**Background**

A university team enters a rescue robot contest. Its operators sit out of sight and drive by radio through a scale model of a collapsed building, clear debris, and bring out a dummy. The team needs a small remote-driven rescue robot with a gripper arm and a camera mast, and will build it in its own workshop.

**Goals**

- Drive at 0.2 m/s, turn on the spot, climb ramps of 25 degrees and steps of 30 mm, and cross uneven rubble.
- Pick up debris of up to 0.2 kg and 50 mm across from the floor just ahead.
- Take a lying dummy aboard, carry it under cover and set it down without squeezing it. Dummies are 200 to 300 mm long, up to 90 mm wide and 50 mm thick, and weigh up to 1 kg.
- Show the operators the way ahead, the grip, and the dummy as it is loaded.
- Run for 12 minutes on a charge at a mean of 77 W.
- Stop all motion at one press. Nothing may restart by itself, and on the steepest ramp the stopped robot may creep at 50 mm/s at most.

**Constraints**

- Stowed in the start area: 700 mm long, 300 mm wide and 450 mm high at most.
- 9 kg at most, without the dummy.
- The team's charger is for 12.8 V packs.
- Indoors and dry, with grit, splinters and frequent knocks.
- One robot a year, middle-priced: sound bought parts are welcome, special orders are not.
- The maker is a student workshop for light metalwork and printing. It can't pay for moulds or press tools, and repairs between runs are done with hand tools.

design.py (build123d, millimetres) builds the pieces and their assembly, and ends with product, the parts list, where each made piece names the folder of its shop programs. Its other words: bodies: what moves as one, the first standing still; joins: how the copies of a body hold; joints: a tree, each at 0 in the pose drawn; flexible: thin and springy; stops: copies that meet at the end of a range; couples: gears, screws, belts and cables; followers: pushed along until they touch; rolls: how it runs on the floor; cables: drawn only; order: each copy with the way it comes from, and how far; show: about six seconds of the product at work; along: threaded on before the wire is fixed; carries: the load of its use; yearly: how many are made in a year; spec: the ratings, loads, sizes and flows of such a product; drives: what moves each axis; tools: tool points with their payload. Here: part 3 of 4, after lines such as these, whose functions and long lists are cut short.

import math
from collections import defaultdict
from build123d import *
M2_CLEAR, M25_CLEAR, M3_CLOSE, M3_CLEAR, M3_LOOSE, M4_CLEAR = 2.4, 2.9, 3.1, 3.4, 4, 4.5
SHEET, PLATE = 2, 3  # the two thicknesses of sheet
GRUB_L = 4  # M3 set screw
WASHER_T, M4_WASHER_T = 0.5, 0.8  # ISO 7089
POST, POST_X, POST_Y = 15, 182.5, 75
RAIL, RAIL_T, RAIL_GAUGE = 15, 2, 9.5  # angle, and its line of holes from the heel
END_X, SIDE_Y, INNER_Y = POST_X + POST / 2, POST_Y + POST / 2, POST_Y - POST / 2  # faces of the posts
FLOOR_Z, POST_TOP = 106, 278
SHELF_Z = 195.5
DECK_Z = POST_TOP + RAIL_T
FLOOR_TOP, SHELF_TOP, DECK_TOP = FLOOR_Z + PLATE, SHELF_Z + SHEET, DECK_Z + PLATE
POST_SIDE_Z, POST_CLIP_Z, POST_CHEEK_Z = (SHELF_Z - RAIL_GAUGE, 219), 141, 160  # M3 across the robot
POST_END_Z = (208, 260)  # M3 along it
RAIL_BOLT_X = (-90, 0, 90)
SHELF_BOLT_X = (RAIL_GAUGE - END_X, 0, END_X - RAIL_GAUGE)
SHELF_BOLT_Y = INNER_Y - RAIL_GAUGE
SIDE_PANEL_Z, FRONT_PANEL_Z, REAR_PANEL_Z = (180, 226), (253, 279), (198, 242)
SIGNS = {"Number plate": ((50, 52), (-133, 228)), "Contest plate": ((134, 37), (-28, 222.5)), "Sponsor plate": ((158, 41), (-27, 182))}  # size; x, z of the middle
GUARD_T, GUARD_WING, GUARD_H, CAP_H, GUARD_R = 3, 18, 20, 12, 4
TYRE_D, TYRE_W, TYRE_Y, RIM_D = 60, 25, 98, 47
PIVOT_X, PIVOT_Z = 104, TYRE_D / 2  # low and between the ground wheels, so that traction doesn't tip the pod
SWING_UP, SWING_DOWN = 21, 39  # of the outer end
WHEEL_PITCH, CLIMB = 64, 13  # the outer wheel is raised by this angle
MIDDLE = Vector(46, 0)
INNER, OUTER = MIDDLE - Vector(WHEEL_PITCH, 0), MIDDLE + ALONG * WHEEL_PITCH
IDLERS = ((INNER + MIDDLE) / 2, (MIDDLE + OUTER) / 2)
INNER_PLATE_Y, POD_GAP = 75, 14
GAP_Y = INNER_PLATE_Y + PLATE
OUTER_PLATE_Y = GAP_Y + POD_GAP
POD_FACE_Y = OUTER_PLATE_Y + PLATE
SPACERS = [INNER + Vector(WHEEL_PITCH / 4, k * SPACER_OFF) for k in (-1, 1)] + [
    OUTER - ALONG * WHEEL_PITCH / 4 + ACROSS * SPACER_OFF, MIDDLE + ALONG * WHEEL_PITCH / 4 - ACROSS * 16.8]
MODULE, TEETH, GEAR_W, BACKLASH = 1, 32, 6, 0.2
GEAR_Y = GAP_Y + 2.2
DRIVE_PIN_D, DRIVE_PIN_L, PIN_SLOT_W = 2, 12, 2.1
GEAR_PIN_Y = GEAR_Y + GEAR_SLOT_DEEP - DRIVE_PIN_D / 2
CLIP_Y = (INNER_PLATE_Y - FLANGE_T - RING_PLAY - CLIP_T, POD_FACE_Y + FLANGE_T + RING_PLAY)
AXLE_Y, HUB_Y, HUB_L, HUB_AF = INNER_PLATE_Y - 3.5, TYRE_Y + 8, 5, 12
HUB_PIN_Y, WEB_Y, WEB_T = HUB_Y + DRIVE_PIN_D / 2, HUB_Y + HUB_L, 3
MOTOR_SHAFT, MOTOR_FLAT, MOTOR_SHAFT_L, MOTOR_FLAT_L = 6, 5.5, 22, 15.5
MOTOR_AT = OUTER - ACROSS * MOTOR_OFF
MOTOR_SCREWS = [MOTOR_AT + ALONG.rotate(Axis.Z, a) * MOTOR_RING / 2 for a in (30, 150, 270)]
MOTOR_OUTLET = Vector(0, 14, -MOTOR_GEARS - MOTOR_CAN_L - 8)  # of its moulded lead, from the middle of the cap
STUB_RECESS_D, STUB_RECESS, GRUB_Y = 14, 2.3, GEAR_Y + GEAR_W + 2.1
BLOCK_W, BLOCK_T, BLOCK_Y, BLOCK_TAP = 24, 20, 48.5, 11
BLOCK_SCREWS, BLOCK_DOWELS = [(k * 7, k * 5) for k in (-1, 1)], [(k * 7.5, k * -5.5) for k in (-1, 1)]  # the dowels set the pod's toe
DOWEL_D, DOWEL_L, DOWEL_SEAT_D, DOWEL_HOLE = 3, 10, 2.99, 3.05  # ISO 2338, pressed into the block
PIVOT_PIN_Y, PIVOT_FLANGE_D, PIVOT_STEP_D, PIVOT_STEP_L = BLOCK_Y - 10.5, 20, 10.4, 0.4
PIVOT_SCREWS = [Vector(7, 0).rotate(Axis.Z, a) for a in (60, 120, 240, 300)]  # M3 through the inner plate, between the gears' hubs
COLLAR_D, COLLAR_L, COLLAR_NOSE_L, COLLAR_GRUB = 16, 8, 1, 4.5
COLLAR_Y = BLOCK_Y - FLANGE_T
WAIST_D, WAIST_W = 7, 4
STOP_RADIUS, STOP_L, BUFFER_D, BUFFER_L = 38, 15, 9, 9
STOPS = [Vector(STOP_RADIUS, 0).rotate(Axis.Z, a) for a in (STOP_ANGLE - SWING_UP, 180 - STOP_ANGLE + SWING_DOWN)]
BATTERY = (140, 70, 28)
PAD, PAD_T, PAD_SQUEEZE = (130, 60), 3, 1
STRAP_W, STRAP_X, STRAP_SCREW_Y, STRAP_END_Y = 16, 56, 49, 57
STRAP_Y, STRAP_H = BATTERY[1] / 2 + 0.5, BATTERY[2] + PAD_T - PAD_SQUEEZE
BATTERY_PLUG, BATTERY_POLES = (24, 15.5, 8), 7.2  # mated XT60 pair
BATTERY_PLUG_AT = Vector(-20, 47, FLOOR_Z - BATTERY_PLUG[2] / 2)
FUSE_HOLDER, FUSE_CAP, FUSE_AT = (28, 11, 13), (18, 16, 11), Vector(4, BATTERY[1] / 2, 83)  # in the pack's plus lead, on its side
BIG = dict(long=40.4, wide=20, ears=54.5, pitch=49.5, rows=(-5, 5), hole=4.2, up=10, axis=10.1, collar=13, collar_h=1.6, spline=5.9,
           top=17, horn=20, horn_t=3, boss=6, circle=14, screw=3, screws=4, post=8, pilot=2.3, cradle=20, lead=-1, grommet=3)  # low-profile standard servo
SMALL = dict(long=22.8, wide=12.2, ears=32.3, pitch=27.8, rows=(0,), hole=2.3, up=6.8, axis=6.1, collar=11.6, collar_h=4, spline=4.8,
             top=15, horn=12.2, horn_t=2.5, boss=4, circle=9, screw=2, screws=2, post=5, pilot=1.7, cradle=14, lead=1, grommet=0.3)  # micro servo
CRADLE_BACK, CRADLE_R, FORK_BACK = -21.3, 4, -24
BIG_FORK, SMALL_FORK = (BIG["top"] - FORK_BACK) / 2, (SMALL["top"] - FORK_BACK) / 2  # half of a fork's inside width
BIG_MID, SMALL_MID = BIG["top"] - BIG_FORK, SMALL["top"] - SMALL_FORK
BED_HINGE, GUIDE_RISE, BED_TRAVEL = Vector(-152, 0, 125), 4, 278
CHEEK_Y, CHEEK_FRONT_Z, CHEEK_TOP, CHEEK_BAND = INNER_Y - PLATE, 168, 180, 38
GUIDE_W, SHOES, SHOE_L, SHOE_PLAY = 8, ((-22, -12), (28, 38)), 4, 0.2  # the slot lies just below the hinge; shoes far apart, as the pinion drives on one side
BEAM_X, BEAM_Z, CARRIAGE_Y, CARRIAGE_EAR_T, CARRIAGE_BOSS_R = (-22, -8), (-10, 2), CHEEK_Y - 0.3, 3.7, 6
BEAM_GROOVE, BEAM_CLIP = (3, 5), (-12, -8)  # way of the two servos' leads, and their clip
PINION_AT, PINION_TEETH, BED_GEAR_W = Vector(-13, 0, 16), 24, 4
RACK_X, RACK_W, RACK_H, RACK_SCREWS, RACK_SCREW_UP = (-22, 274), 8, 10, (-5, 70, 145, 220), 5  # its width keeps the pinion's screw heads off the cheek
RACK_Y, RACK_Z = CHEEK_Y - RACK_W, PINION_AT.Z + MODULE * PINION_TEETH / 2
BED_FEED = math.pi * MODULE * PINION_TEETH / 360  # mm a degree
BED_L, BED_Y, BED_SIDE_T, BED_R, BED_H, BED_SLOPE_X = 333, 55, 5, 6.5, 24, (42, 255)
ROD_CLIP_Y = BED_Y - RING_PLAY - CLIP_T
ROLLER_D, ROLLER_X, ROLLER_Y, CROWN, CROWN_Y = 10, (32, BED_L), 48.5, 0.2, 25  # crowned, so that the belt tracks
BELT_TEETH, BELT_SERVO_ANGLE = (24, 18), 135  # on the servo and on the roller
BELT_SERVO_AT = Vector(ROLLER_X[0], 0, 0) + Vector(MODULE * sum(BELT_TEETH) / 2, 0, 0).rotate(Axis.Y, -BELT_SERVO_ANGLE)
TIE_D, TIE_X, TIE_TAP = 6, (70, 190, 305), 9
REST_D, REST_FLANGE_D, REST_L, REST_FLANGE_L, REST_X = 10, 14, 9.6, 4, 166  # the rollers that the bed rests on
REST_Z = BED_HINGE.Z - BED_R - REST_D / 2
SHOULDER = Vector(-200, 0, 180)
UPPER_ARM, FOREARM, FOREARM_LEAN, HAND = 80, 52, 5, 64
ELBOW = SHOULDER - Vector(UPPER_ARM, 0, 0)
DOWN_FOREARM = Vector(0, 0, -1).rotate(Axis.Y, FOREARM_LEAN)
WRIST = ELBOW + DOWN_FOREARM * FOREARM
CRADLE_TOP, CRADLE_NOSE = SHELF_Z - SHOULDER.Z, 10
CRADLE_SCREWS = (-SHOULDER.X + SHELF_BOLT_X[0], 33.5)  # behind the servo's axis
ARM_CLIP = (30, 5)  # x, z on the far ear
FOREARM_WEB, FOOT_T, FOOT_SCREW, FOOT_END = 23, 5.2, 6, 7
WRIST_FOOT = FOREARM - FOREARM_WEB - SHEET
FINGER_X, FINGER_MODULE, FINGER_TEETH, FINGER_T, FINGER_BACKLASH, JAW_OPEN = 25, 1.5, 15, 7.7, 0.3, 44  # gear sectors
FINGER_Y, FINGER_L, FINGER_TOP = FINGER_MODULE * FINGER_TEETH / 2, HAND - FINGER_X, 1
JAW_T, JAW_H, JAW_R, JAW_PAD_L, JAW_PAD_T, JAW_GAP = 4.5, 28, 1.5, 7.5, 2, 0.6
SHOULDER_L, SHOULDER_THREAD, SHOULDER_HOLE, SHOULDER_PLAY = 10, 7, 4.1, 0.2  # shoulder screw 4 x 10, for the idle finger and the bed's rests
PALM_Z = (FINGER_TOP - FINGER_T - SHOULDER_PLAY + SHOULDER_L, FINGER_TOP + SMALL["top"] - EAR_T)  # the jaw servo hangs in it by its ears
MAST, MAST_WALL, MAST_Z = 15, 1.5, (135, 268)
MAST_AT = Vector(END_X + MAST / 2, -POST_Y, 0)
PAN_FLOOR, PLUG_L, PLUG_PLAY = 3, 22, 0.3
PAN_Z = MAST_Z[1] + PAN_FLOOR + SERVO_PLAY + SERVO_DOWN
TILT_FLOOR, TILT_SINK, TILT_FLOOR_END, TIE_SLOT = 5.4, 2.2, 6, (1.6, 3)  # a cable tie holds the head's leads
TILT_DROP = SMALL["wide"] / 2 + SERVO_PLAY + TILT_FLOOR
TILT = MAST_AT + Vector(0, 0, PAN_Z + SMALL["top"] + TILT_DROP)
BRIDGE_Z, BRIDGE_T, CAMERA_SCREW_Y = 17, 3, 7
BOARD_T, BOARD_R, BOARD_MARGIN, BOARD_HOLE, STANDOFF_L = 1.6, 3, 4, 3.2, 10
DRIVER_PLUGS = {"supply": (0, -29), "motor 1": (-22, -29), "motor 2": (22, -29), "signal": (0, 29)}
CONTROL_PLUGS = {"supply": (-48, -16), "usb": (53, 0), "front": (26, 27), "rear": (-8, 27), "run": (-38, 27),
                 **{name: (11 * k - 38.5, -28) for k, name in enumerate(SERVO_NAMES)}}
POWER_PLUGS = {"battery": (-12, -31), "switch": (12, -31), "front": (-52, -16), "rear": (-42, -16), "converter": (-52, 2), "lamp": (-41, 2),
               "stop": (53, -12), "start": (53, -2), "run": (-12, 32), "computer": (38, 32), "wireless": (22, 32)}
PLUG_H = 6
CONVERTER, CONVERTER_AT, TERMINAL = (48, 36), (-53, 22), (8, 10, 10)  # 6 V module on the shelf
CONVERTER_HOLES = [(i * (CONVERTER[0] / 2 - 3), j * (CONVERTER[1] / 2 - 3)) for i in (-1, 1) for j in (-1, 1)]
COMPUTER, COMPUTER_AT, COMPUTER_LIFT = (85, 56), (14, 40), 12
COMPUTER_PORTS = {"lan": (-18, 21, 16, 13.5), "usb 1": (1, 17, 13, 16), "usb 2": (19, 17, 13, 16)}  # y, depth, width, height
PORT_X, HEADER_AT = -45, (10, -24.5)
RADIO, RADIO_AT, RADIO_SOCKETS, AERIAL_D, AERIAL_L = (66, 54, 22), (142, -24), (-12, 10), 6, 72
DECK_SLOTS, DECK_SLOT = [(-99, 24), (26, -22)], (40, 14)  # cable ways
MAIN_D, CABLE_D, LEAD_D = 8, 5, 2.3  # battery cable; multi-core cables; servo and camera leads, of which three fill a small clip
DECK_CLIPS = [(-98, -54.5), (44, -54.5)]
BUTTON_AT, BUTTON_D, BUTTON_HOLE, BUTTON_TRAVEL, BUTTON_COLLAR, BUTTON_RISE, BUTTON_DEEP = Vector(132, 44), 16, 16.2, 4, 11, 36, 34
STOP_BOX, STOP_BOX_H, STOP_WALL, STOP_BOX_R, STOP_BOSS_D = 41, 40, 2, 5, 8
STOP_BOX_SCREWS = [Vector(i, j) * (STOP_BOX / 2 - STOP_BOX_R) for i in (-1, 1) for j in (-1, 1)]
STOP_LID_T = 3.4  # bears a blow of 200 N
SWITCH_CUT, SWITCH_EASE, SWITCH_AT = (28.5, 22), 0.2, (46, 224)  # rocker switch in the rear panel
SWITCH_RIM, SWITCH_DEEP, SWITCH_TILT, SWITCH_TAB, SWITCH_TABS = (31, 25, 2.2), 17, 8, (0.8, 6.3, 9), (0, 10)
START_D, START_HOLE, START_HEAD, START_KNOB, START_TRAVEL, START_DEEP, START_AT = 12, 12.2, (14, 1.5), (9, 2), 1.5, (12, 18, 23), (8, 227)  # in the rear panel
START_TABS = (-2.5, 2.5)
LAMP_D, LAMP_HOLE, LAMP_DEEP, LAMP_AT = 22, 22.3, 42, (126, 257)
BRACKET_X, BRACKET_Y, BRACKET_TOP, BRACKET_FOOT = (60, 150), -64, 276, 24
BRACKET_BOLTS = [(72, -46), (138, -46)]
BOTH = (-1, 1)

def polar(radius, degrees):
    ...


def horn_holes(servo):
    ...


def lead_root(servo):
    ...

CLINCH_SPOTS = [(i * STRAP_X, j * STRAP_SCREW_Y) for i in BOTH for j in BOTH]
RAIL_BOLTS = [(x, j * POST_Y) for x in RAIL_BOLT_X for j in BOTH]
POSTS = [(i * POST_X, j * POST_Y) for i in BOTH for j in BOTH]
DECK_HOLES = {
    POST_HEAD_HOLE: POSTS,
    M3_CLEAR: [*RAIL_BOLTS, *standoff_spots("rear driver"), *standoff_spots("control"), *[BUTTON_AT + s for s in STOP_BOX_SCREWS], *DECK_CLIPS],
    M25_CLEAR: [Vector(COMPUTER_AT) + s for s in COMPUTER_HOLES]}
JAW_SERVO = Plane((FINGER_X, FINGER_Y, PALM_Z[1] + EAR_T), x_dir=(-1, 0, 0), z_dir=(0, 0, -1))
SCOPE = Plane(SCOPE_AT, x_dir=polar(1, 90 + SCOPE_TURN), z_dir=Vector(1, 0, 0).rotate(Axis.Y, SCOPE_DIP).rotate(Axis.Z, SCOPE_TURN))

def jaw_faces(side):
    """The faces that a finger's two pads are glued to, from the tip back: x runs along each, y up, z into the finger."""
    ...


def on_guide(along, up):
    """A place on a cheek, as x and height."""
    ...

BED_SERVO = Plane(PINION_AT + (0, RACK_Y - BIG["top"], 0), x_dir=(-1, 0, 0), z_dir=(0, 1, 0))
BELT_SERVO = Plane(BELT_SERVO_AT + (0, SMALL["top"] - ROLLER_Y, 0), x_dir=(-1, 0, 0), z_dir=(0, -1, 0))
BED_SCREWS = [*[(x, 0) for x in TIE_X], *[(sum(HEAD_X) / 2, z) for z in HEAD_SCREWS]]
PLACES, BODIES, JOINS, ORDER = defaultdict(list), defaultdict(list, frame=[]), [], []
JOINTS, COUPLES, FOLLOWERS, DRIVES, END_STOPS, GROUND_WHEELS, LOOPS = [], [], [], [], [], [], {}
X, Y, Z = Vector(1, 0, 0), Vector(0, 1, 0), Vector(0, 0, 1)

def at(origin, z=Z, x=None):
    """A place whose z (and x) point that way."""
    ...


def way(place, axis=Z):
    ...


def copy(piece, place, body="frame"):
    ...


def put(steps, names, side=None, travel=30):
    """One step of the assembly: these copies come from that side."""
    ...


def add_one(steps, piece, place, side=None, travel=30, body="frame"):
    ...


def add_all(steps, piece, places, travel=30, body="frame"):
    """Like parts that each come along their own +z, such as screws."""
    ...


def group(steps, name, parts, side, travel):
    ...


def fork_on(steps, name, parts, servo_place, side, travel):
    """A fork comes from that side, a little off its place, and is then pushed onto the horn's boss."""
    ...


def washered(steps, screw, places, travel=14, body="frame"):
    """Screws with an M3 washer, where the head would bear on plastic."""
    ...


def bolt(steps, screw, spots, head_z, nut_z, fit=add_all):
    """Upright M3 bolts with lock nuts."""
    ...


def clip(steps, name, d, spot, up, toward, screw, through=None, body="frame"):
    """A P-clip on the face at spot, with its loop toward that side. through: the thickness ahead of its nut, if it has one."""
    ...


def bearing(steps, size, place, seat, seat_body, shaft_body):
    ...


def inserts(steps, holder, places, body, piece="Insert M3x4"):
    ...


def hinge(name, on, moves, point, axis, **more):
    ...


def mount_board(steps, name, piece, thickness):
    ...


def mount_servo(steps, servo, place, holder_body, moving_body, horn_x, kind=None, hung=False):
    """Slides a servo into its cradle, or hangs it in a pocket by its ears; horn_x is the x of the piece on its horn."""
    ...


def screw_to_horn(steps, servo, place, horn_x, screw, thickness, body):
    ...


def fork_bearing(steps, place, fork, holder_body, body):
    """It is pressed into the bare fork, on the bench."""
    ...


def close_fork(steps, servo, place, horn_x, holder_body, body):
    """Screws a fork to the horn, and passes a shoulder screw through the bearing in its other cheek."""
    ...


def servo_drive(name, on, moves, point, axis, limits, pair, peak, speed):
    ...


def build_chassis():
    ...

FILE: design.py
def build_pod(name, end, side, steps):
    """One pod, and the block that it swings in. end: -1 at the front; side: -1 on the near side."""
    out, pod = Y * side, f"{name} pod"
    point = lambda spot, y: Vector(end * (PIVOT_X + spot.X), side * y, PIVOT_Z + spot.Y)
    heading = lambda turn: Vector(end * math.cos(math.radians(turn)), 0, math.sin(math.radians(turn)))
    outward = lambda spot, y, turn=90: at(point(spot, y), out, heading(turn))
    inward = lambda spot, y, turn=90: at(point(spot, y), -out, heading(turn))
    flat = lambda y: at(point(Vector(), y), Y * -end, X * end)
    pivot, parts = Vector(), []
    inner, middle, driven = (f"{name} {which} wheel" for which in ("inner", "middle", "climbing"))
    axles = {inner: INNER, middle: MIDDLE}

    def drive_pin(into, spot, y, body):
        add_all(into, "Drive pin", [at(point(spot, y) - Z * DRIVE_PIN_L / 2)], 16, body)

    # the block under the floor
    block_parts, top = [], point(pivot, BLOCK_Y + BLOCK_T / 2) + Z * (FLOOR_TOP - PIVOT_Z)
    block = add_one(block_parts, "Pivot block", at(point(pivot, BLOCK_Y + BLOCK_T / 2), -Y, X))
    for place in (inward(pivot, BLOCK_Y), outward(pivot, BLOCK_Y + BLOCK_T)):
        bearing(block_parts, "F688", place, block, "frame", pod)
    JOINS.extend([dowel, block, "press"] for dowel in add_all(block_parts, "Dowel", [at(top + (*spot, -DOWEL_L)) for spot in BLOCK_DOWELS], 12))
    group(ORDER, f"{name} block", block_parts, -Z, 20)
    add_all(ORDER, "Screw M4x12, thread lock", [at(top + spot) for spot in BLOCK_SCREWS])

    # inner plate, pivot pin, motor and gears
    inner_plate = add_one(parts, "Inner plate", flat(INNER_PLATE_Y + PLATE / 2), body=pod)
    rings = {body: bearing(parts, "F686", inward(spot, INNER_PLATE_Y), inner_plate, pod, body) for body, spot in axles.items()}
    add_one(parts, "Pivot pin", outward(pivot, PIVOT_PIN_Y, 0), -out, 10, pod)
    add_all(parts, "Screw M3x6, thread lock", [outward(spot, GAP_Y) for spot in PIVOT_SCREWS], 10, pod)
    motor_place = at(point(OUTER, INNER_PLATE_Y), out, heading(90 + CLIMB).cross(out))
    encoder_place = at(point(MOTOR_AT, INNER_PLATE_Y), out, heading(180).cross(out))  # its lead points to the pivot
    motor, _, shaft = put(parts, [copy("Gear motor", motor_place, pod), copy("Motor encoder", encoder_place, pod),
                                  copy("Motor shaft", outward(OUTER, INNER_PLATE_Y), driven)], -out)
    add_all(parts, "Screw M3x6, thread lock", [outward(spot, GAP_Y) for spot in MOTOR_SCREWS], 10, pod)
    shafts = {driven: add_one(parts, "Motor gear", outward(OUTER, GEAR_Y), out, 22, driven)}
    add_all(parts, "Set screw, thread lock", [at(point(OUTER, GRUB_Y) + Z * (MOTOR_FLAT - MOTOR_SHAFT / 2 + GRUB_L))], 16, driven)
    gears = {driven: shafts[driven]}
    for body, spot in axles.items():
        axle_parts = []
        shafts[body] = add_one(axle_parts, "Axle", outward(spot, AXLE_Y), body=body)
        drive_pin(axle_parts, spot, GEAR_PIN_Y, body)
        gears[body] = add_one(axle_parts, "Axle gear", outward(spot, GEAR_Y), out, 42, body)
        group(parts, f"{body} axle", axle_parts, out, 25)
    # Retaining compound on the inner plate's side only, so that the outer plate pulls off.
    JOINS.extend([ring, shafts[body], "glue"] for body, ring in rings.items())
    JOINS.extend([pin, inner_plate, "glue"] for pin in add_all(parts, "Idler pin", [outward(spot, GAP_Y + POD_GAP / 2) for spot in IDLERS], 20, pod))
    idlers = [f"{name} inner idler", f"{name} outer idler"]
    for body, spot, turn in zip(idlers, IDLERS, (0, 2 * CLIMB)):
        gears[body] = add_one(parts, "Idler", outward(spot, GEAR_Y, turn + 180 / TEETH), out, 22, body)

    # spacers, stops, and the outer plate
    add_all(parts, "Pod spacer", [outward(spot, GAP_Y) for spot in SPACERS + STOPS], 20, pod)
    add_all(parts, "Screw M3x8, thread lock", [inward(spot, INNER_PLATE_Y) for spot in SPACERS], 12, pod)
    sleeves = add_all(parts, "Stop sleeve", [inward(spot, INNER_PLATE_Y) for spot in STOPS], 12, pod)
    buffers = add_all(parts, "Stop buffer", [inward(spot, INNER_PLATE_Y - STOP_L + BUFFER_L + 0.5) for spot in STOPS], 12, pod)
    JOINS.extend([buffer, sleeve, "glue"] for buffer, sleeve in zip(buffers, sleeves))
    add_all(parts, "Cap screw M3x25, thread lock", [inward(spot, INNER_PLATE_Y - STOP_L) for spot in STOPS], 28, pod)
    add_one(parts, "Gear case", flat(GAP_Y + POD_GAP / 2), out, 46, pod)
    plate_parts = []
    outer_plate = add_one(plate_parts, "Outer plate", flat(OUTER_PLATE_Y + PLATE / 2), body=pod)
    for body, spot in axles.items():
        bearing(plate_parts, "F686", outward(spot, POD_FACE_Y), outer_plate, pod, body)
    bearing(plate_parts, "F6800", inward(OUTER, OUTER_PLATE_Y), outer_plate, pod, driven)
    group(parts, f"{name} outer plate", plate_parts, out, 32)
    add_all(parts, "Screw M3x8, thread lock", [outward(spot, POD_FACE_Y) for spot in SPACERS + STOPS], 12, pod)
    put(parts, [copy("E-clip", outward(spot, y), body) for body, spot in axles.items() for y in CLIP_Y], Z, 10)

    # hubs and wheels
    for k, (body, spot) in enumerate({**axles, driven: OUTER}.items()):
        drive_pin(parts, spot, HUB_PIN_Y, body)
        add_one(parts, "Wheel hub", outward(spot, HUB_Y), out, 22, body)
        wheel = outward(spot, TYRE_Y, 90 + 60 * k)
        _, tyre = put(parts, [copy("Wheel rim", wheel, body), copy("Tyre", wheel, body)], out)
        add_all(parts, "Washer M4", [outward(spot, WEB_Y + WEB_T)], 12, body)
        add_all(parts, "Lock nut M4", [outward(spot, WEB_Y + WEB_T + M4_WASHER_T)], 12, body)
        hinge(body, pod, body, point(spot, TYRE_Y + TYRE_W / 2), -Y)
        if body != driven:
            GROUND_WHEELS.append([body, tyre])

    group(steps, pod, parts, out, 120)
    add_all(steps, "Pivot collar", [inward(pivot, COLLAR_Y, -90)], 12, pod)
    add_all(steps, "Set screw, thread lock", [at(point(pivot, COLLAR_Y - COLLAR_GRUB) - Z * (WAIST_D / 2 + GRUB_L), -Z)], 10, pod)

    hinge(f"{name} pivot", "frame", pod, point(pivot, BLOCK_Y + BLOCK_T / 2), Y * -end, range=[-SWING_DOWN, SWING_UP], holds_by="load", lifted=True)
    END_STOPS.extend({"joint": f"{name} pivot", "at": angle, "between": [buffer, block]} for angle, buffer in zip((SWING_UP, -SWING_DOWN), buffers))
    for body, spot in zip(idlers, IDLERS):
        hinge(body, pod, body, point(spot, GEAR_Y), -Y)
    for train in ((middle, idlers[1], driven), (middle, idlers[0], inner)):
        COUPLES.extend({"follows": b, "drive": a, "ratio": -1, "between": [gears[b], gears[a]]} for a, b in zip(train, train[1:]))
    # 0.8 N m takes 1.4 A; the driver's limit of 2.1 A gives the peak.
    DRIVES.append({"joint": middle, "by": [motor, shaft], "rated": 0.8, "peak": 1.2, "speed": 450, "brake": False})
    return encoder_place


BED_PLACE, GUIDE_PLACE = Location(BED_HINGE), Location(BED_HINGE, (0, -GUIDE_RISE, 0))
BED_SERVO_PLACE, BELT_SERVO_PLACE = GUIDE_PLACE * BED_SERVO.location, BED_PLACE * BELT_SERVO.location


def build_conveyor():
    """The bed, built up on its near side plate."""
    parts, head_parts, roller_parts = [], [], []
    across = lambda x, y, z, out=Y, turned=None: BED_PLACE * at((x, y, z), out, turned)
    screws = lambda j, screw, spots: washered(parts, screw, [across(x, j * (BED_Y + BED_SIDE_T), z, Y * j) for x, z in spots], 14, "bed")
    ties, ends = BED_SCREWS[:len(TIE_X)], BED_SCREWS[len(TIE_X):]
    to_roller = (X * ROLLER_X[0] - BELT_SERVO_AT).normalized()

    sides = [add_one(parts, "Bed side", across(0, -BED_Y, 0, -Y, X), body="bed")]
    add_all(parts, "Tie bar", [across(x, 0, z) for x, z in ties], 10, "bed")
    screws(-1, "Screw M3x12, nylon patch", ties)
    slider = add_one(parts, "Bed slider", BED_PLACE * at(Z * (ROLLER_D / 2 - SHEET)), Y, 10, "bed")
    driving = add_one(roller_parts, "Belt roller", across(ROLLER_X[0], 0, 0, -Y), body="belt roller")
    pinion = add_one(roller_parts, "Roller gear", across(ROLLER_X[0], -ROLLER_Y, 0, -Y, -to_roller.rotate(Axis.Y, 180 / BELT_TEETH[1])), -Y, 14, "belt roller")
    JOINS.append([pinion, driving, "press"])
    group(parts, "belt roller", roller_parts, Y, 10)
    nose = add_one(parts, "Belt roller", across(ROLLER_X[1], 0, 0, -Y), Y, 10, "nose roller")

    head = add_one(head_parts, "Bed head", BED_PLACE, body="bed")
    for j in BOTH:
        inserts(head_parts, head, [across(x, j * BED_Y, z, Y * j) for x, z in ends], "bed", "Insert M3x6")
    servo = mount_servo(head_parts, SMALL, BELT_SERVO_PLACE, "bed", "belt gear", to_roller, "Belt")
    gear = add_one(head_parts, "Belt gear", across(BELT_SERVO_AT.X, -ROLLER_Y, BELT_SERVO_AT.Z, -Y, to_roller), -Y, 8, "belt gear")
    screw_to_horn(head_parts, SMALL, BELT_SERVO_PLACE, to_roller, "Screw M2x6, thread lock", BED_GEAR_W, "belt gear")
    group(parts, "bed head", head_parts, Y, 10)
    screws(-1, "Screw M3x12, nylon patch", ends)
    belt = add_one(parts, "Belt", BED_PLACE, Y, 2 * BED_Y, "bed")
    sides.append(add_one(parts, "Bed side", across(0, BED_Y + BED_SIDE_T, 0, -Y, X), Y, 10, "bed"))
    screws(1, "Screw M3x12, nylon patch", BED_SCREWS)

    servo_drive("belt", "bed", "belt gear", PLACES["Belt gear"][0].position, Y, None, servo, 0.7, 360)  # forward draws the dummy in
    for name, x in zip(("belt roller", "nose roller"), ROLLER_X):
        hinge(name, "bed", name, BED_HINGE + X * x, Y)
    COUPLES.append({"follows": "belt roller", "drive": "belt", "ratio": -BELT_TEETH[0] / BELT_TEETH[1], "between": [pinion, gear]})
    COUPLES.append({"follows": "nose roller", "drive": "belt roller", "between": [nose, driving], "belt": belt})
    return parts, sides

def build_bed():
    """Carriage, bed and cheeks go together on the bench, and are lowered between the posts."""
    parts, up = [], way(GUIDE_PLACE)
    carriage = add_one(parts, "Carriage", GUIDE_PLACE, body="carriage")
    inserts(parts, carriage, [seat := GUIDE_PLACE * at((*BEAM_CLIP, BEAM_Z[1]))], "carriage", "Insert M3x6")
    clip(parts, "carriage", CABLE_D, seat.position, up, -way(GUIDE_PLACE, X), "Screw M3x8, nylon patch", body="carriage")
    servo = mount_servo(parts, BIG, BED_SERVO_PLACE, "carriage", "bed pinion", up, "Winch")
    pinion = add_one(parts, "Bed pinion", GUIDE_PLACE * at(PINION_AT + Y * RACK_Y, Y, Z), Y, 14, "bed pinion")
    screw_to_horn(parts, BIG, BED_SERVO_PLACE, up, "Screw M3x8, thread lock", BED_GEAR_W, "bed pinion")
    conveyor, sides = build_conveyor()
    group(parts, "conveyor", conveyor, X, 55)
    add_one(parts, "Hinge rod", at(BED_HINGE, Y), -Y, 2 * INNER_Y, "bed")
    put(parts, [copy("E-clip", at(BED_HINGE + Y * j * ROD_CLIP_Y, Y * j, -Z), "bed") for j in BOTH], -Z, 10)

    # Slots, shoes, the ears' outer faces, the rack, and the rests' bores and flanges get silicone grease with PTFE.
    cheeks, rests = [], []
    for j, name in zip(BOTH, ("near rest", "far rest")):
        cheek_parts = []
        outside = [at((spot.X, j * INNER_Y, spot.Y), Y * j) for spot in (on_guide(x, RACK_Z + RACK_SCREW_UP) for x in RACK_SCREWS)]
        cheeks.append(add_one(cheek_parts, "Cheek", at((0, j * (CHEEK_Y + PLATE / 2) + PLATE / 2, 0), -Y, X)))
        if j > 0:
            rack = add_one(cheek_parts, "Rack", GUIDE_PLACE * at((PINION_AT.X, RACK_Y + RACK_W / 2, RACK_Z), -Z, X), -Y, 10)
            add_all(cheek_parts, "Screw M3x8, thread lock", outside, 12)
        else:  # the bed's leads roll in a loop outside this cheek, from a clip at half travel
            clip(cheek_parts, "cheek", CABLE_D, outside[2].position, -Y, Z, "Screw M3x10", PLATE)
        axle = at((REST_X, j * CHEEK_Y, REST_Z), Y * -j)
        rests.append(add_all(cheek_parts, "Rest roller", [axle * Location(Z * SHOULDER_PLAY)], 10, name)[0])
        add_all(cheek_parts, "Shoulder screw 4x10, thread lock", [axle], 20)
        add_all(cheek_parts, "Lock nut M3", [at((REST_X, j * INNER_Y, REST_Z), Y * j)], 8)
        hinge(name, "frame", name, axle.position, Y)
        group(parts, f"{name} cheek", cheek_parts, Y * j, 20)
    group(ORDER, "bed", parts, Z, POST_TOP - FLOOR_Z + 5)
    for j in BOTH:
        add_all(ORDER, "Screw M3x8, thread lock", [at((i * POST_X, j * CHEEK_Y, POST_CHEEK_Z), Y * -j) for i in BOTH], 12)

    # At the end of its travel the bed lies on the rests at this slope, with its nose on the ground.
    reach = Vector(REST_X, REST_Z) - on_guide(BED_TRAVEL, 0)
    slope = math.degrees(math.atan2(-reach.Y, reach.X) - math.asin((BED_R + REST_D / 2) / reach.length))
    JOINTS.append({"name": "bed travel", "type": "slide", "on": "frame", "moves": "carriage", "at": tuple(BED_HINGE), "axis": tuple(way(GUIDE_PLACE, X)), "range": [0, BED_TRAVEL]})
    END_STOPS.extend({"joint": "bed travel", "at": end, "between": [carriage, cheeks[1]]} for end in (0, BED_TRAVEL))
    servo_drive("bed", "carriage", "bed pinion", PLACES["Bed pinion"][0].position, -Y, [0, BED_TRAVEL / BED_FEED], servo, 2.5, 300)
    COUPLES.append({"follows": "bed travel", "drive": "bed", "ratio": BED_FEED, "between": [rack, pinion]})
    hinge("bed tilt", "carriage", "bed", BED_HINGE, Y, range=[0, round(slope, 1)])
    FOLLOWERS.append({"joint": "bed tilt", "between": [sides[1], rests[1]], "toward": 1})


def build_battery(floor):
    JOINS.append([add_one(ORDER, "Battery pad", at((0, 0, FLOOR_Z - PAD_T)), -Z, 10), floor, "glue"])
    battery = add_one(ORDER, "Battery", at((0, 0, FLOOR_Z - STRAP_H)), -Z)
    put(ORDER, [copy("Battery strap", at((i * STRAP_X, 0, FLOOR_Z), Z, X * i)) for i in BOTH], -Z, 35)
    add_all(ORDER, "Screw M3x8, thread lock", [at((*s, FLOOR_Z - SHEET), -Z) for s in CLINCH_SPOTS], 12)
    JOINS.append([add_one(ORDER, "Fuse holder", at(FUSE_AT), Y), battery, "glue"])  # foam tape
    JOINS.append([add_one(ORDER, "Battery plug", at(BATTERY_PLUG_AT), -Z, 6), floor, "glue"])  # two halves, the robot's one on foam tape


def joint_place(point, middle, x):
    """A servo whose fork is centred on that point, with its horn on the near side."""
    return at(point + Y * middle, -Y, x)


def big_cradle(steps, place, body, moving, horn_x):
    holder = add_one(steps, "Servo cradle", place, body=body)
    inserts(steps, holder, [place * at((-x, -CRADLE_TOP, BIG_MID), -Y) for x in CRADLE_SCREWS], body)
    inserts(steps, holder, [place * at((0, 0, CRADLE_BACK), -Z)], body)
    return mount_servo(steps, BIG, place, body, moving, horn_x)


SHOULDER_SERVO, ELBOW_SERVO = joint_place(SHOULDER, BIG_MID, -X), joint_place(ELBOW, BIG_MID, -X)
WRIST_SERVO, TILT_SERVO = joint_place(WRIST, SMALL_MID, DOWN_FOREARM), joint_place(TILT, SMALL_MID, X)
HAND_PLACE, PAN_SERVO = at(WRIST, Z, -X), at(MAST_AT + Z * PAN_Z, Z, -Y)
SWITCH_PLACE, START_PLACE = (at((END_X - POST, *spot), X, Y) for spot in (SWITCH_AT, START_AT))
CONVERTER_PLACE = at((*CONVERTER_AT, SHELF_TOP + COMPUTER_LIFT))
LAMP_PLACE = at((LAMP_AT[0], BRACKET_Y, LAMP_AT[1]), -Y)
BUTTON_PLACE = at(BUTTON_AT + Z * (DECK_TOP + STOP_BOX_H + STOP_LID_T))
COMPUTER_PLACE = at((*COMPUTER_AT, DECK_TOP + COMPUTER_LIFT))
CAMERA_PLACE = at(TILT + Z * (BRIDGE_Z + BRIDGE_T))


def build_shelf():
    for j in BOTH:
        add_one(ORDER, "Shelf rail", at((0, j * INNER_Y, SHELF_Z), -Z, X * j), Z, POST_TOP - SHELF_Z + RAIL + 5)
        add_all(ORDER, "Screw M3x8, thread lock", [at((i * POST_X, j * (INNER_Y - RAIL_T), POST_SIDE_Z[0]), Y * -j) for i in BOTH], 12)
    parts = []
    add_one(parts, "Shelf", at((0, 0, SHELF_Z)))
    put(parts, [copy("Cross rail", at((i * END_X, 0, SHELF_TOP), Z, Y * i)) for i in BOTH], Z, 20)
    bolt(parts, "Screw M3x10", [(SHELF_BOLT_X[-1], 0)], SHELF_TOP + RAIL_T, SHELF_Z)
    cradle_parts = []
    shoulder = big_cradle(cradle_parts, SHOULDER_SERVO, "frame", "upper arm", -X)
    group(parts, "shoulder servo", cradle_parts, -Z, 20)
    add_all(parts, "Screw M3x8, thread lock", [at((SHOULDER.X + CRADLE_SCREWS[0], 0, SHELF_TOP + RAIL_T))], 12)
    add_all(parts, "Screw M3x6, thread lock", [at((SHOULDER.X + CRADLE_SCREWS[1], 0, SHELF_TOP))], 12)
    power, driver = mount_board(parts, "power", "Power board", SHEET), mount_board(parts, "front driver", "Driver board", SHEET)
    spots = [Vector(*CONVERTER_AT, SHELF_TOP) + s for s in CONVERTER_HOLES]
    add_all(parts, "Standoff M2.5", [at(s) for s in spots], 14)
    add_all(parts, "Screw M2.5x6, thread lock", [at(s - Z * SHEET, -Z) for s in spots], 10)
    JOINS.append([*put(parts, [copy("Converter parts", CONVERTER_PLACE), copy("Converter board", CONVERTER_PLACE)], Z, 20), "solder"])
    add_all(parts, "Screw M2.5x6, thread lock", [at(s + Z * (COMPUTER_LIFT + BOARD_T)) for s in spots], 20)
    add_one(parts, "Lamp bracket", at((BRACKET_X[0], BRACKET_Y, SHELF_TOP)), -Y)
    bolt(parts, "Screw M3x10", BRACKET_BOLTS, SHELF_Z, SHELF_TOP + SHEET)  # heads below, where the dummy passes
    JOINS.append([*put(parts, [copy("Lamp lens", LAMP_PLACE), copy("Lamp body", LAMP_PLACE)], -Y, 50), "press"])  # sold in one piece
    add_one(parts, "Lamp nut", LAMP_PLACE, Y, 45)
    group(ORDER, "shelf", parts, Z, 125)
    bolt(ORDER, "Screw M3x12", [(x, j * SHELF_BOLT_Y) for x in SHELF_BOLT_X[::2] for j in BOTH], SHELF_TOP + RAIL_T, SHELF_Z - RAIL_T)
    bolt(ORDER, "Screw M3x10", [(SHELF_BOLT_X[1], j * SHELF_BOLT_Y) for j in BOTH], SHELF_TOP, SHELF_Z - RAIL_T)
    return shoulder, power, driver


def build_panels():
    parts, inside = [], END_X - POST - SHEET
    rear = add_one(parts, "Rear panel", at((inside, 0, REAR_PANEL_Z[0]), X, Y))
    housing, rocker = put(parts, [copy("Main switch housing", SWITCH_PLACE), copy("Main switch rocker", SWITCH_PLACE, "rocker")], X)
    JOINS.append([housing, rear, "snap"])
    hinge("main switch", "frame", "rocker", SWITCH_PLACE.position + X * SWITCH_RIM[2] / 2, way(SWITCH_PLACE, Y), range=[0, 2 * SWITCH_TILT], holds_by=[rocker, housing])
    body, knob = put(parts, [copy("Start button body", START_PLACE), copy("Start button knob", START_PLACE, "start button")], X)
    add_one(parts, "Start button nut", START_PLACE, -X)
    JOINTS.append({"name": "start button", "type": "slide", "on": "frame", "moves": "start button", "at": tuple(START_PLACE.position), "axis": (-1, 0, 0),
                   "range": [0, START_TRAVEL], "holds_by": [knob, body]})
    group(ORDER, "rear panel", parts, Z, 85)
    add_all(ORDER, "Screw M3x8, thread lock", [at((inside, j * POST_Y, POST_END_Z[0]), -X) for j in BOTH], 12)
    add_one(ORDER, "Front panel", at((-END_X, 0, FRONT_PANEL_Z[0]), -X, -Y), -X, 10)
    washered(ORDER, "Screw M3x8, nylon patch", [at((-END_X - SHEET, j * POST_Y, POST_END_Z[1]), -X) for j in BOTH])
    panels = []
    for j in BOTH:
        face, (low, high) = j * (SIDE_Y + SHEET), POST_SIDE_Z
        panels.append(add_one(ORDER, "Side panel", at((0, j * SIDE_Y, SIDE_PANEL_Z[0]), Y * j, X * -j), Y * j, 10))
        washered(ORDER, "Screw M3x8, nylon patch", [at((x, face, z), Y * j) for x, z in ((-POST_X, high), (POST_X, high), (POST_X, low))])
        add_one(ORDER, "Corner guard", at((-END_X - SHEET, face, low), Z * -j, X), Y * j, 22)
        washered(ORDER, "Screw M3x10, nylon patch", [at((-POST_X, face + j * GUARD_T, low), Y * j)])
    for name, (_, (x, z)) in SIGNS.items():
        JOINS.append([add_one(ORDER, name, at((x, -SIDE_Y - SHEET, z), -Y, X), -Y, 10), panels[0], "glue"])  # double-sided tape
    for name, d, *where in (("front near post", CABLE_D, (-END_X, -POST_Y, POST_END_Z[0]), -X, Y), ("front far post", CABLE_D, (-END_X, POST_Y, POST_END_Z[0]), -X, -Y),
                            ("arm post", CABLE_D, (-POST_X, SIDE_Y, POST_CLIP_Z), Y, Z), ("mast", CABLE_D, (END_X - POST, -POST_Y, POST_END_Z[1]), -X, -Z),
                            ("rear post", 2 * CABLE_D, (POST_X, -SIDE_Y, POST_CLIP_Z), -Y, -X)):
        clip(ORDER, name, d, *where, "Screw M3x8, nylon patch")


def build_deck():
    parts, box_parts = [], []
    deck = add_one(parts, "Top deck", at((0, 0, DECK_Z)))
    put(parts, [copy("Side rail", at((0, j * (SIDE_Y + RAIL_T), DECK_Z), -Z, X * j)) for j in BOTH], -Z, 10)
    clipped = {"deck front": (RAIL_BOLT_X[0], -POST_Y), "deck rear": (RAIL_BOLT_X[-1], -POST_Y)}
    bolt(parts, "Screw M3x10", [s for s in RAIL_BOLTS if s not in clipped.values()], DECK_TOP, POST_TOP, washered)
    for name, spot in clipped.items():
        clip(parts, name, 2 * CABLE_D, (*spot, DECK_TOP), Z, -Y, "Screw M3x14", PLATE + RAIL_T)
    driver, control = mount_board(parts, "rear driver", "Driver board", PLATE), mount_board(parts, "control", "Control board", PLATE)
    spots = [s + Z * DECK_TOP for s in DECK_HOLES[M25_CLEAR]]
    add_all(parts, "Standoff M2.5", [at(s) for s in spots], 14)
    add_all(parts, "Screw M2.5x8, nylon patch", [at(s - Z * PLATE, -Z) for s in spots], 10)
    computer, *fitted = put(parts, [copy(f"Computer {part}", COMPUTER_PLACE) for part in ("board", "ports", "header", "heat sink")], Z, 20)
    JOINS.extend([part, computer, how] for part, how in zip(fitted, ("solder", "solder", "glue")))
    add_all(parts, "Screw M2.5x6, thread lock", [at(s + Z * (COMPUTER_LIFT + BOARD_T)) for s in spots], 20)
    aerial = (RADIO_AT[0] + RADIO[0] / 2 - 9, RADIO_AT[1] + RADIO[1] / 2 - 9, DECK_TOP + RADIO[2])
    JOINS.append([put(parts, [copy("Wireless unit", at((*RADIO_AT, DECK_TOP))), copy("Wireless aerial", at(aerial))], Z)[0], deck, "glue"])  # foam tape
    for name, spot in zip(("network front", "network rear"), DECK_CLIPS):
        clip(parts, name, CABLE_D, (*spot, DECK_TOP), Z, -Y, "Screw M3x12", PLATE)
    add_one(box_parts, "Stop lid", BUTTON_PLACE)
    body, head = put(box_parts, [copy("Emergency stop body", BUTTON_PLACE), copy("Emergency stop head", BUTTON_PLACE, "stop button")], Z, 15)
    add_one(box_parts, "Emergency stop nut", BUTTON_PLACE, -Z, 45)
    add_one(box_parts, "Emergency stop contacts", BUTTON_PLACE, -Z, 40)
    add_one(box_parts, "Stop box", at(BUTTON_AT + Z * DECK_TOP), -Z, 45)
    add_all(box_parts, "Tapping screw 2.9", [BUTTON_PLACE * Location(s) for s in STOP_BOX_SCREWS], 14)
    group(parts, "stop box", box_parts, Z, 20)
    washered(parts, "Tapping screw 2.9", [at(BUTTON_AT + s + Z * DECK_Z, -Z) for s in STOP_BOX_SCREWS])
    group(ORDER, "deck", parts, Z, 25)
    add_all(ORDER, "Screw M4x10, nylon patch", [at((*s, DECK_Z)) for s in POSTS])
    caps = add_all(ORDER, "Corner cap", [at((-END_X - SHEET, j * (SIDE_Y + RAIL_T), DECK_TOP), Z, X if j < 0 else -Y) for j in BOTH], 16)
    JOINS.extend([cap, deck, "glue"] for cap in caps)  # double-sided tape
    JOINTS.append({"name": "stop button", "type": "slide", "on": "frame", "moves": "stop button", "at": tuple(BUTTON_PLACE.position), "axis": (0, 0, -1),
                   "range": [0, BUTTON_TRAVEL], "holds_by": [head, body]})
    return driver, control


def build_arm(shoulder):
    parts, cradle_parts = [], []
    upper = add_one(parts, "Upper arm", at(SHOULDER, Z, -X), body="upper arm")
    fork_bearing(parts, SHOULDER_SERVO, upper, "frame", "upper arm")
    clip(parts, "upper arm", CABLE_D, SHOULDER + (-ARM_CLIP[0], BIG_FORK + SHEET, ARM_CLIP[1]), Y, -Z, "Screw M3x10", SHEET, "upper arm")
    elbow = big_cradle(cradle_parts, ELBOW_SERVO, "upper arm", "forearm", DOWN_FOREARM)
    group(parts, "elbow servo", cradle_parts, -Z, 30)
    add_all(parts, "Screw M3x6, thread lock", [at(ELBOW + X * x + Z * (CRADLE_TOP + SHEET)) for x in CRADLE_SCREWS], 10, "upper arm")
    fork_on(ORDER, "upper arm", parts, SHOULDER_SERVO, -X, 40)
    close_fork(ORDER, BIG, SHOULDER_SERVO, -X, "frame", "upper arm")

    parts, cradle_parts = [], []
    forearm = add_one(parts, "Forearm", at(ELBOW, DOWN_FOREARM.cross(-Y), DOWN_FOREARM), body="forearm")
    fork_bearing(parts, ELBOW_SERVO, forearm, "upper arm", "forearm")
    holder = add_one(cradle_parts, "Wrist cradle", WRIST_SERVO, body="forearm")
    feet = [WRIST_SERVO * at((-WRIST_FOOT, 0, SMALL_MID + k * FOOT_SCREW), -X) for k in BOTH]
    inserts(cradle_parts, holder, feet, "forearm")
    inserts(cradle_parts, holder, [WRIST_SERVO * at((0, 0, CRADLE_BACK), -Z)], "forearm")
    wrist = mount_servo(cradle_parts, SMALL, WRIST_SERVO, "forearm", "hand", -X)
    group(parts, "wrist servo", cradle_parts, DOWN_FOREARM, 10)
    add_all(parts, "Screw M3x6, thread lock", [foot * Location((0, 0, SHEET)) for foot in feet], 10, "forearm")
    fork_on(ORDER, "forearm", parts, ELBOW_SERVO, DOWN_FOREARM, 30)
    close_fork(ORDER, BIG, ELBOW_SERVO, DOWN_FOREARM, "upper arm", "forearm")

    parts, jaw_servo, scope = [], HAND_PLACE * JAW_SERVO.location, HAND_PLACE * SCOPE.location
    palm = add_one(parts, "Palm", HAND_PLACE, body="hand")
    fork_bearing(parts, WRIST_SERVO, palm, "forearm", "hand")
    seat = HAND_PLACE * at((FINGER_X, -FINGER_Y, PALM_Z[0]), -Z)
    inserts(parts, palm, [seat], "hand", "Insert M3x6")
    JOINS.append([add_one(parts, "Hand camera", scope, -way(scope), 20, "hand"), palm, "glue"])
    jaws = mount_servo(parts, SMALL, jaw_servo, "hand", "driven finger", -X, hung=True)
    fingers = []
    for side, piece in ((1, "Driven finger"), (-1, "Idle finger")):
        place, finger_parts, body = HAND_PLACE * Location((FINGER_X, side * FINGER_Y, FINGER_TOP)), [], piece.lower()
        fingers.append(add_one(finger_parts, piece, place, body=body))
        for face in jaw_faces(side):
            JOINS.append([add_one(finger_parts, "Jaw pad", place * face.location * at((0, 0, 0), -Z, X), Z, JAW_H + 2, body), fingers[-1], "glue"])
        group(parts, body, finger_parts, -Z, 30)
    screw_to_horn(parts, SMALL, jaw_servo, -X, "Screw M2x10, thread lock", FINGER_T, "driven finger")
    add_all(parts, "Shoulder screw 4x10, thread lock", [seat], 18, "hand")
    fork_on(ORDER, "hand", parts, WRIST_SERVO, -X, 25)
    close_fork(ORDER, SMALL, WRIST_SERVO, -X, "forearm", "hand")

    # The hand can meet the front motors, the frame and the floor: the controller has to keep it clear.
    servo_drive("shoulder", "frame", "upper arm", SHOULDER, Y, [-70, 60], shoulder, 2.5, 60)
    servo_drive("elbow", "upper arm", "forearm", ELBOW, Y, [-FOREARM_LEAN, 180 - FOREARM_LEAN], elbow, 2.5, 60)
    servo_drive("wrist", "forearm", "hand", WRIST, Y, [-105, 5], wrist, 0.7, 90)
    servo_drive("jaws", "hand", "driven finger", PLACES["Driven finger"][0].position, Z, [0, JAW_OPEN], jaws, 0.7, 50)
    hinge("idle finger", "hand", "idle finger", seat.position, Z, range=[-JAW_OPEN, 0])
    COUPLES.append({"follows": "idle finger", "drive": "jaws", "ratio": -1, "between": fingers[::-1]})


def build_mast():
    parts = []
    add_one(parts, "Mast", at(MAST_AT + Z * MAST_Z[0]))
    add_one(parts, "Pan bracket", PAN_SERVO, Z)
    pan = mount_servo(parts, SMALL, PAN_SERVO, "frame", "pan head", Y)
    holder = add_one(parts, "Tilt cradle", TILT_SERVO, Z, 10, "pan head")
    inserts(parts, holder, [TILT_SERVO * at((0, 0, CRADLE_BACK), -Z)], "pan head")
    add_all(parts, "Screw M2x6, thread lock", [at(TILT + Y * spot.X + Z * (TILT_FLOOR - TILT_SINK - TILT_DROP)) for spot in horn_holes(SMALL)], 20, "pan head")
    tilt = mount_servo(parts, SMALL, TILT_SERVO, "pan head", "camera", X)
    head_parts = []
    fork = add_one(head_parts, "Camera fork", at(TILT, Z, -X), body="camera")
    fork_bearing(head_parts, TILT_SERVO, fork, "pan head", "camera")
    add_one(head_parts, "Mast camera", CAMERA_PLACE, Z, 10, "camera")
    add_all(head_parts, "Screw M3x8, nylon patch", [at(TILT + Y * k * CAMERA_SCREW_Y + Z * BRIDGE_Z, -Z) for k in BOTH], 12, "camera")
    fork_on(parts, "camera", head_parts, TILT_SERVO, Z, 25)
    close_fork(parts, SMALL, TILT_SERVO, X, "pan head", "camera")
    group(ORDER, "mast", parts, X, 110)
    add_all(ORDER, "Screw M3x8, thread lock", [at((END_X + MAST_WALL, -POST_Y, POST_END_Z[0]), X)], 26)
    washered(ORDER, "Cap screw M3x20, thread lock", [at((END_X + MAST - MAST_WALL - PLUG_PLAY, -POST_Y, POST_END_Z[1]), X)], 26)
    # The camera is parked looking at the bed's end. It pans by the far side to the front (180) and on to the near side; its tail never passes over the deck's units.
    servo_drive("pan", "frame", "pan head", PAN_SERVO.position, Z, [-5, 255], pan, 0.7, 90)
    servo_drive("tilt", "pan head", "camera", TILT, -Y, [-60, 30], tilt, 0.7, 90)


FLOOR, POD_STEPS = build_chassis(), []
MOTOR_PLACES = {name: build_pod(name, end, side, POD_STEPS)
                for name, end, side in (("front near", -1, -1), ("front far", -1, 1), ("rear near", 1, -1), ("rear far", 1, 1))}
build_bed()
SHOULDER_PAIR, POWER, FRONT_DRIVER = build_shelf()
build_panels()
REAR_DRIVER, CONTROL = build_deck()
ORDER.extend(POD_STEPS)
build_battery(FLOOR)
build_arm(SHOULDER_PAIR)
build_mast()

# ---------------------------------------------------------------- cables

RED_WIRE, BLACK_WIRE, YELLOW_WIRE, BLUE_WIRE = "#a8232b plastic", "black plastic", "#d2b02c plastic", "#2d55a5 plastic"
GAP_LINE, HIGH, LOW = POST_Y, 322, 256  # cables pass the shelf between its rail and the side panel; they lie above and below the deck


def cable(d, finish, *corners, reach=30):
    """Corners are points; a body's name among them carries those that follow. Each corner is rounded over reach at most."""
    body, route = "frame", []
    for corner in corners:
        if isinstance(corner, str):
            body = corner
        else:
            route.append((body, Vector(corner)))
    through = []
    for k, ((first, a), (second, b)) in enumerate(zip(route, route[1:])):
        run, long = (b - a).normalized(), (b - a).length
        cut = [0 if k == 0 else reach, 0 if k == len(route) - 2 else reach]
        if sum(cut) > long - 2:
            marks = [(first, a)] if k == 0 else [(second, b)] if k == len(route) - 2 else [(first, (a + b) / 2)]
        else:
            marks = [(first, a + run * cut[0]), (second, b - run * cut[1])]
        through += [[on, tuple(point), tuple(run)] for on, point in marks]
    return {"d": d, "finish": finish, "through": through}


def on(place, *point):
    return (place * Location(Vector(*point))).position


def plug(place, plugs, name, top, beside=(0, 0)):
    """A plug on a board, and the point at height top over it."""
    point = on(place, Vector(plugs[name]) + beside + Z * (BOARD_T + PLUG_H))
    return [point, Vector(point.X, point.Y, top)]


def lead(place, servo, long):
    return [on(place, lead_root(servo) + X * servo["lead"] * k) for k in (servo["grommet"], long)]


def through_deck(slot, y, top=HIGH, x=0):
    spot = Vector(DECK_SLOTS[slot]) + (x, y)
    return [spot + Z * LOW, spot + Z * top]


def through_clip(name, way, *legs, beside=(0, 0, 0)):
    """Points that far from a clip's middle, along its cable."""
    return [LOOPS[name].position + beside + way * long for long in legs]


def in_bundle(k, across, up):
    """Where the k-th of three leads lies in a clip."""
    spot = polar((CABLE_D - LEAD_D) / 2, 90 + 120 * k)
    return across * spot.X + up * spot.Y


def motor_lead(name):
    return [on(MOTOR_PLACES[name], MOTOR_OUTLET + Y * k) for k in (3, 40)]


def battery_cables():
    """The pack's plus lead passes the fuse before anything else; from the plug on, both poles lie in one sheath."""
    pole = lambda x, k: BATTERY_PLUG_AT + (x, -k * BATTERY_POLES / 2, 0)
    fuse = lambda x: FUSE_AT + (x, FUSE_HOLDER[1] / 2, 0)
    pack = lambda y, z: [(BATTERY[0] / 2 + x, y, z) for x in (0, 13)]
    end, low, high, minus, clipped = BATTERY_PLUG[0] / 2, FUSE_AT.Z, FUSE_AT.Z + 10, pole(0, -1).Y, LOOPS["battery"].position
    return [
        cable(3.2, RED_WIRE, *pack(18, low), (pack(0, 0)[1][0], fuse(0).Y, low), fuse(FUSE_HOLDER[0] / 2), reach=11),
        cable(3.2, RED_WIRE, fuse(-FUSE_HOLDER[0] / 2), fuse(-48), pole(-24, 1), pole(-end, 1), reach=10),
        cable(3.2, BLACK_WIRE, *pack(26, high), (pack(0, 0)[1][0], minus, high), (-8, minus, high), (-22, minus, low - 2), (-44, minus, low - 2), pole(-24, -1), pole(-end, -1), reach=10),
        cable(MAIN_D, RED_WIRE, BATTERY_PLUG_AT + X * end, BATTERY_PLUG_AT + X * 32, *through_clip("battery", X, -34, 20), clipped + (72, 4, 0),
              clipped + (72, 4, 150), *plug(POWER, POWER_PLUGS, "battery", 249)[::-1], reach=26)]


def supply_cables(k, colour):
    """One pole of each two-wire line: k is 1 for plus, -1 for minus."""
    power = lambda name, top, *beside: plug(POWER, POWER_PLUGS, name, top, Vector(*beside) * k)
    drive = lambda place, top: plug(place, DRIVER_PLUGS, "supply", top, (2.5 * k, 0))[::-1]
    terminal = lambda end, *legs: [on(CONVERTER_PLACE, end * (CONVERTER[0] / 2 + x), 2.5 * k, BOARD_T + 4) for x in legs]
    tab = SWITCH_TABS[k > 0]
    return [
        cable(3.2, RED_WIRE, *power("switch", 246, 3.6, 0), (108, SWITCH_AT[0] + tab, 240), *[on(SWITCH_PLACE, tab, 0, -SWITCH_DEEP - SWITCH_TAB[2] - z) for z in (18, 0)]),
        cable(1.4, YELLOW_WIRE, *power("stop", 244, 0, 1.25), *[on(BUTTON_PLACE, 0, 4 * k, -BUTTON_DEEP - z) for z in (40, 0)]),
        cable(1.4, YELLOW_WIRE, *power("start", START_AT[1] + 8, 0, 1.25), *[on(START_PLACE, START_TABS[k > 0], 0, -START_DEEP[2] - z) for z in (20, 0)], reach=12),
        cable(1.4, colour, *power("lamp", 250, 0, 1.25), *[on(LAMP_PLACE, 4 * k, 0, -LAMP_DEEP - z) for z in (25, 0)]),
        cable(1.4, colour, *power("run", 250, 1.25, 0), *through_deck(1, -16, HIGH - 4, 2 * k), *plug(CONTROL, CONTROL_PLUGS, "run", HIGH - 4, (-1.25 * k, 0))[::-1], reach=12),
        cable(2.2, colour, *power("front", 236, 0, 2.5), (-100, -24 + 2 * k, 236), *drive(FRONT_DRIVER, 236), reach=16),
        cable(2.2, colour, *power("rear", 248, 0, 2.5), *through_deck(0, -2 + 2.5 * k, x=3), *drive(REAR_DRIVER, HIGH), reach=9),
        cable(2.5, colour, *power("converter", 240, 0, 2.5), (-3, CONVERTER_AT[1] + 2.5 * k, 240), *terminal(1, 26, 0), reach=9),
        cable(3.2, colour, *terminal(-1, 0, 14), (-90, 10 + 2.5 * k, 246), *through_deck(1, -4 - 2 * k, x=-3), *plug(CONTROL, CONTROL_PLUGS, "supply", HIGH, (0, 2.5 * k))[::-1], reach=11),
        cable(1.6, colour, *power("computer", 246, 2, 0), *through_deck(1, 12 + k, HIGH + 4),
              *[on(COMPUTER_PLACE, HEADER_AT[0] + 21.6 + 2.54 * k, HEADER_AT[1], BOARD_T + z) for z in (29, 8.5)], reach=16),
        cable(1.7, colour, *power("wireless", 240, 2, 0), *through_deck(1, -12 + k, 304),
              *[(RADIO_AT[0] - RADIO[0] / 2 + x, RADIO_AT[1] + RADIO_SOCKETS[1] + k, DECK_TOP + RADIO[2] / 2) for x in (-25, 4)], reach=16)]


def arm_way(k):
    """Through the clips on the upper arm and the far post, with a loop under the shoulder, and up to the deck; k counts the leads."""
    beside = in_bundle(k, Y, Z)
    return ["upper arm", *through_clip("upper arm", X, -16, 16, beside=beside), "frame", SHOULDER + (-14, 44, -50) + beside,
            *through_clip("arm post", X, -32, 18 + 3 * k, beside=beside), (-164 + 3 * k, GAP_LINE, 170), (-164 + 3 * k, GAP_LINE, 246)]


def bed_way(k):
    """Through the carriage's clip and its near shoe, in a loop that rolls outside the cheek, and up to the deck; k is -1 or 1."""
    beside, groove = Z * k * LEAD_D / 2, lambda x, y: on(GUIDE_PLACE, BEAM_X[0] + x, y, (k * LEAD_D - GUIDE_W) / 2)
    turn = LOOPS["cheek"].position + X * (36 - k * LEAD_D / 2)
    return ["carriage", *through_clip("carriage", Y, 16, -14, beside=beside), groove(-6, -34), groove(1.5, -46), groove(1.5, -GAP_LINE - 2), groove(26, -GAP_LINE - 2),
            "frame", (turn.X - 30, -GAP_LINE, FLOOR_TOP + 10 + k * LEAD_D / 2), (turn.X, -GAP_LINE, FLOOR_TOP + 24), (turn.X, turn.Y, turn.Z - 14),
            *through_clip("cheek", X, 22, -22 + k * LEAD_D / 2, beside=-beside), (-32 + k * LEAD_D / 2, -GAP_LINE, 250), *through_deck(1, 2 * k, HIGH + 12, 3)]


def head_way(k):
    """From the tie on the pan head, in a loop long enough to wind round the mast; k counts the leads."""
    tie = TILT + (LEAD_D * (1 - k) - 18, -17, 0)
    return ["pan head", tie + Z * (10 * k - 10), tie - Z * 26, "frame", tie + (2, -4, -108), tie + (-6, -29, -108), *mast_way(k)]


def mast_way(k):
    """Through the clip on the mast's post, and on under the deck."""
    return ["frame", *through_clip("mast", Y, -46, 66, beside=in_bundle(k, X, Z)), (100, 3 * k - 4, 260)]


def servo_plug(name, slot_y=None, top=HIGH):
    return ([] if slot_y is None else through_deck(0, slot_y, top)) + plug(CONTROL, CONTROL_PLUGS, name, top)[::-1]


def port(name, long, up=0):
    y, _, _, high = COMPUTER_PORTS[name]
    return [on(COMPUTER_PLACE, PORT_X + x, y, BOARD_T + high / 2 + up) for x in (4, -long)]


def front_motor_cable(name, socket, j):
    """It stays behind the motor and passes the floor's edge well aside of the arm."""
    behind, ahead = through_clip(name, X, 44, -24)
    return cable(CABLE_D, RED_WIRE, f"{name} pod", *motor_lead(name), "frame", (-134, 26 * j, 52), behind, ahead, (-200, 54 * j, 150),
                 *through_clip(f"{name} post", Z, -16, 36), *plug(FRONT_DRIVER, DRIVER_PLUGS, socket, 244)[::-1], reach=18)

def rear_motor_cable(name, socket, k):
    """The two run side by side, pass under the floor ahead of where the bed dips, and hang in a loop for the pod's swing; k is -1 or 1."""
    beside, level = Vector(k, 0, k) * CABLE_D / 2, X * k * CABLE_D / 2
    front, rear = (through_clip(where, X, *legs, beside=beside) for where, legs in (("deck front", (-48, 26)), ("deck rear", (-52, 26))))
    post, under = through_clip("rear post", Z, 28, -18, beside=level), through_clip("rear", Y, -56, 34 + 8 * k, beside=level)
    return cable(CABLE_D, RED_WIRE, *plug(REAR_DRIVER, DRIVER_PLUGS, socket, HIGH + 3 + 3 * k), front[0] + Z * 36, *front,
                 *[Vector(x, front[0].Y, z) + beside for x, z in ((-40, 256), (4, 256))], *rear, post[0] + (-8, -5, 62), *post,
                 under[0] - Z * 4, under[1], (118, 10 * k, 82), (118, 10 * k, 42), f"{name} pod", *motor_lead(name)[::-1], reach=20)


# Supply: LiFePO4 pack 12.8 V, 18 A with every drive stalled, through a 20 A fuse on the pack, an XT60 plug and the main switch (2.5 mm2 wire).
# Run line, 12.8 V 0.2 A: through the stop button's NC contact, and the start button or the holding relay that bridges it. After a stop it stays dead,
#   whatever the programs do, until the stop button is released and the start button pressed. It works the main relay on the power board and a brake relay
#   on each driver board; while it is dead the controller is held in reset.
# Drive rail, 12.8 V 17 A: from the main relay (30 A); the red lamp shows that it is live.
#   Front and rear driver board, 4.2 A each (1.25 mm2, XT30): one DRV8871 for each gear motor, limited to 2.1 A, and 5 V for the encoders.
#   Without the run line (stop, fuse, battery or cable) the brake relay shorts both windings: on a ramp of 25 degrees the robot then creeps at 20 mm/s at most.
#   Each motor's six-core cable (0.33 mm2) carries its winding and its encoder; ten-core cables take PWM, encoder and run lines to the control board.
# Servo rail, 6 V 15 A: converter module on the drive rail, to the control board (2.5 mm2, XT30). Three standard servos stall at 2.7 A, five micro servos at 1.3 A: 14.6 A.
#   A three-core lead (0.33 mm2) with a PTC fuse of its own goes to shoulder, elbow, wrist, jaws, bed, belt, pan and tilt.
# Logic rail, 5 V 3 A: LM2596 ahead of the relay, to the computer and the wireless unit; the computer feeds both cameras and the controller by USB.
#   Both leads (0.33 mm2) have JST VH plugs with the same pin-out, which fit no socket of another rail.
# The run line and the lamp have a PTC fuse each. The tilt sensor sits on the control board, and there is no fan.
# Stop, start, lamp and run line have Molex Mini-Fit, JST PH, JST XH and Molex Micro-Fit plugs, so that none fits another's socket.
# The servos have no brake: without power the arm sinks against its gearing.
CABLES = [
    *battery_cables(), *supply_cables(1, RED_WIRE), *supply_cables(-1, BLACK_WIRE),
    cable(CABLE_D, RED_WIRE, *plug(CONTROL, CONTROL_PLUGS, "front", HIGH + 4), (-150, -32, 314), (-204, -22, 304), (-204, -10, 242),
          *plug(FRONT_DRIVER, DRIVER_PLUGS, "signal", 242)[::-1], reach=18),
    cable(CABLE_D, BLACK_WIRE, *plug(CONTROL, CONTROL_PLUGS, "rear", HIGH + 8), (-90, -12, HIGH + 2), *plug(REAR_DRIVER, DRIVER_PLUGS, "signal", HIGH + 6)[::-1]),
    front_motor_cable("front near", "motor 2", -1), front_motor_cable("front far", "motor 1", 1),
    rear_motor_cable("rear near", "motor 1", -1), rear_motor_cable("rear far", "motor 2", 1),
    cable(LEAD_D, RED_WIRE, "carriage", *lead(BED_SERVO_PLACE, BIG, 17), on(GUIDE_PLACE, 32, 8, 16), *bed_way(1), *servo_plug("bed", top=HIGH + 12), reach=12),
    cable(LEAD_D, RED_WIRE, "bed", *lead(BELT_SERVO_PLACE, SMALL, 20), "carriage", on(GUIDE_PLACE, -6, 8, 20), *bed_way(-1), *servo_plug("belt", top=HIGH + 12), reach=12),
    cable(LEAD_D, BLACK_WIRE, *lead(SHOULDER_SERVO, BIG, 26), (-144, 44, 174), (-144, GAP_LINE, 174), (-144, GAP_LINE, 246), *servo_plug("shoulder", -15), reach=12),
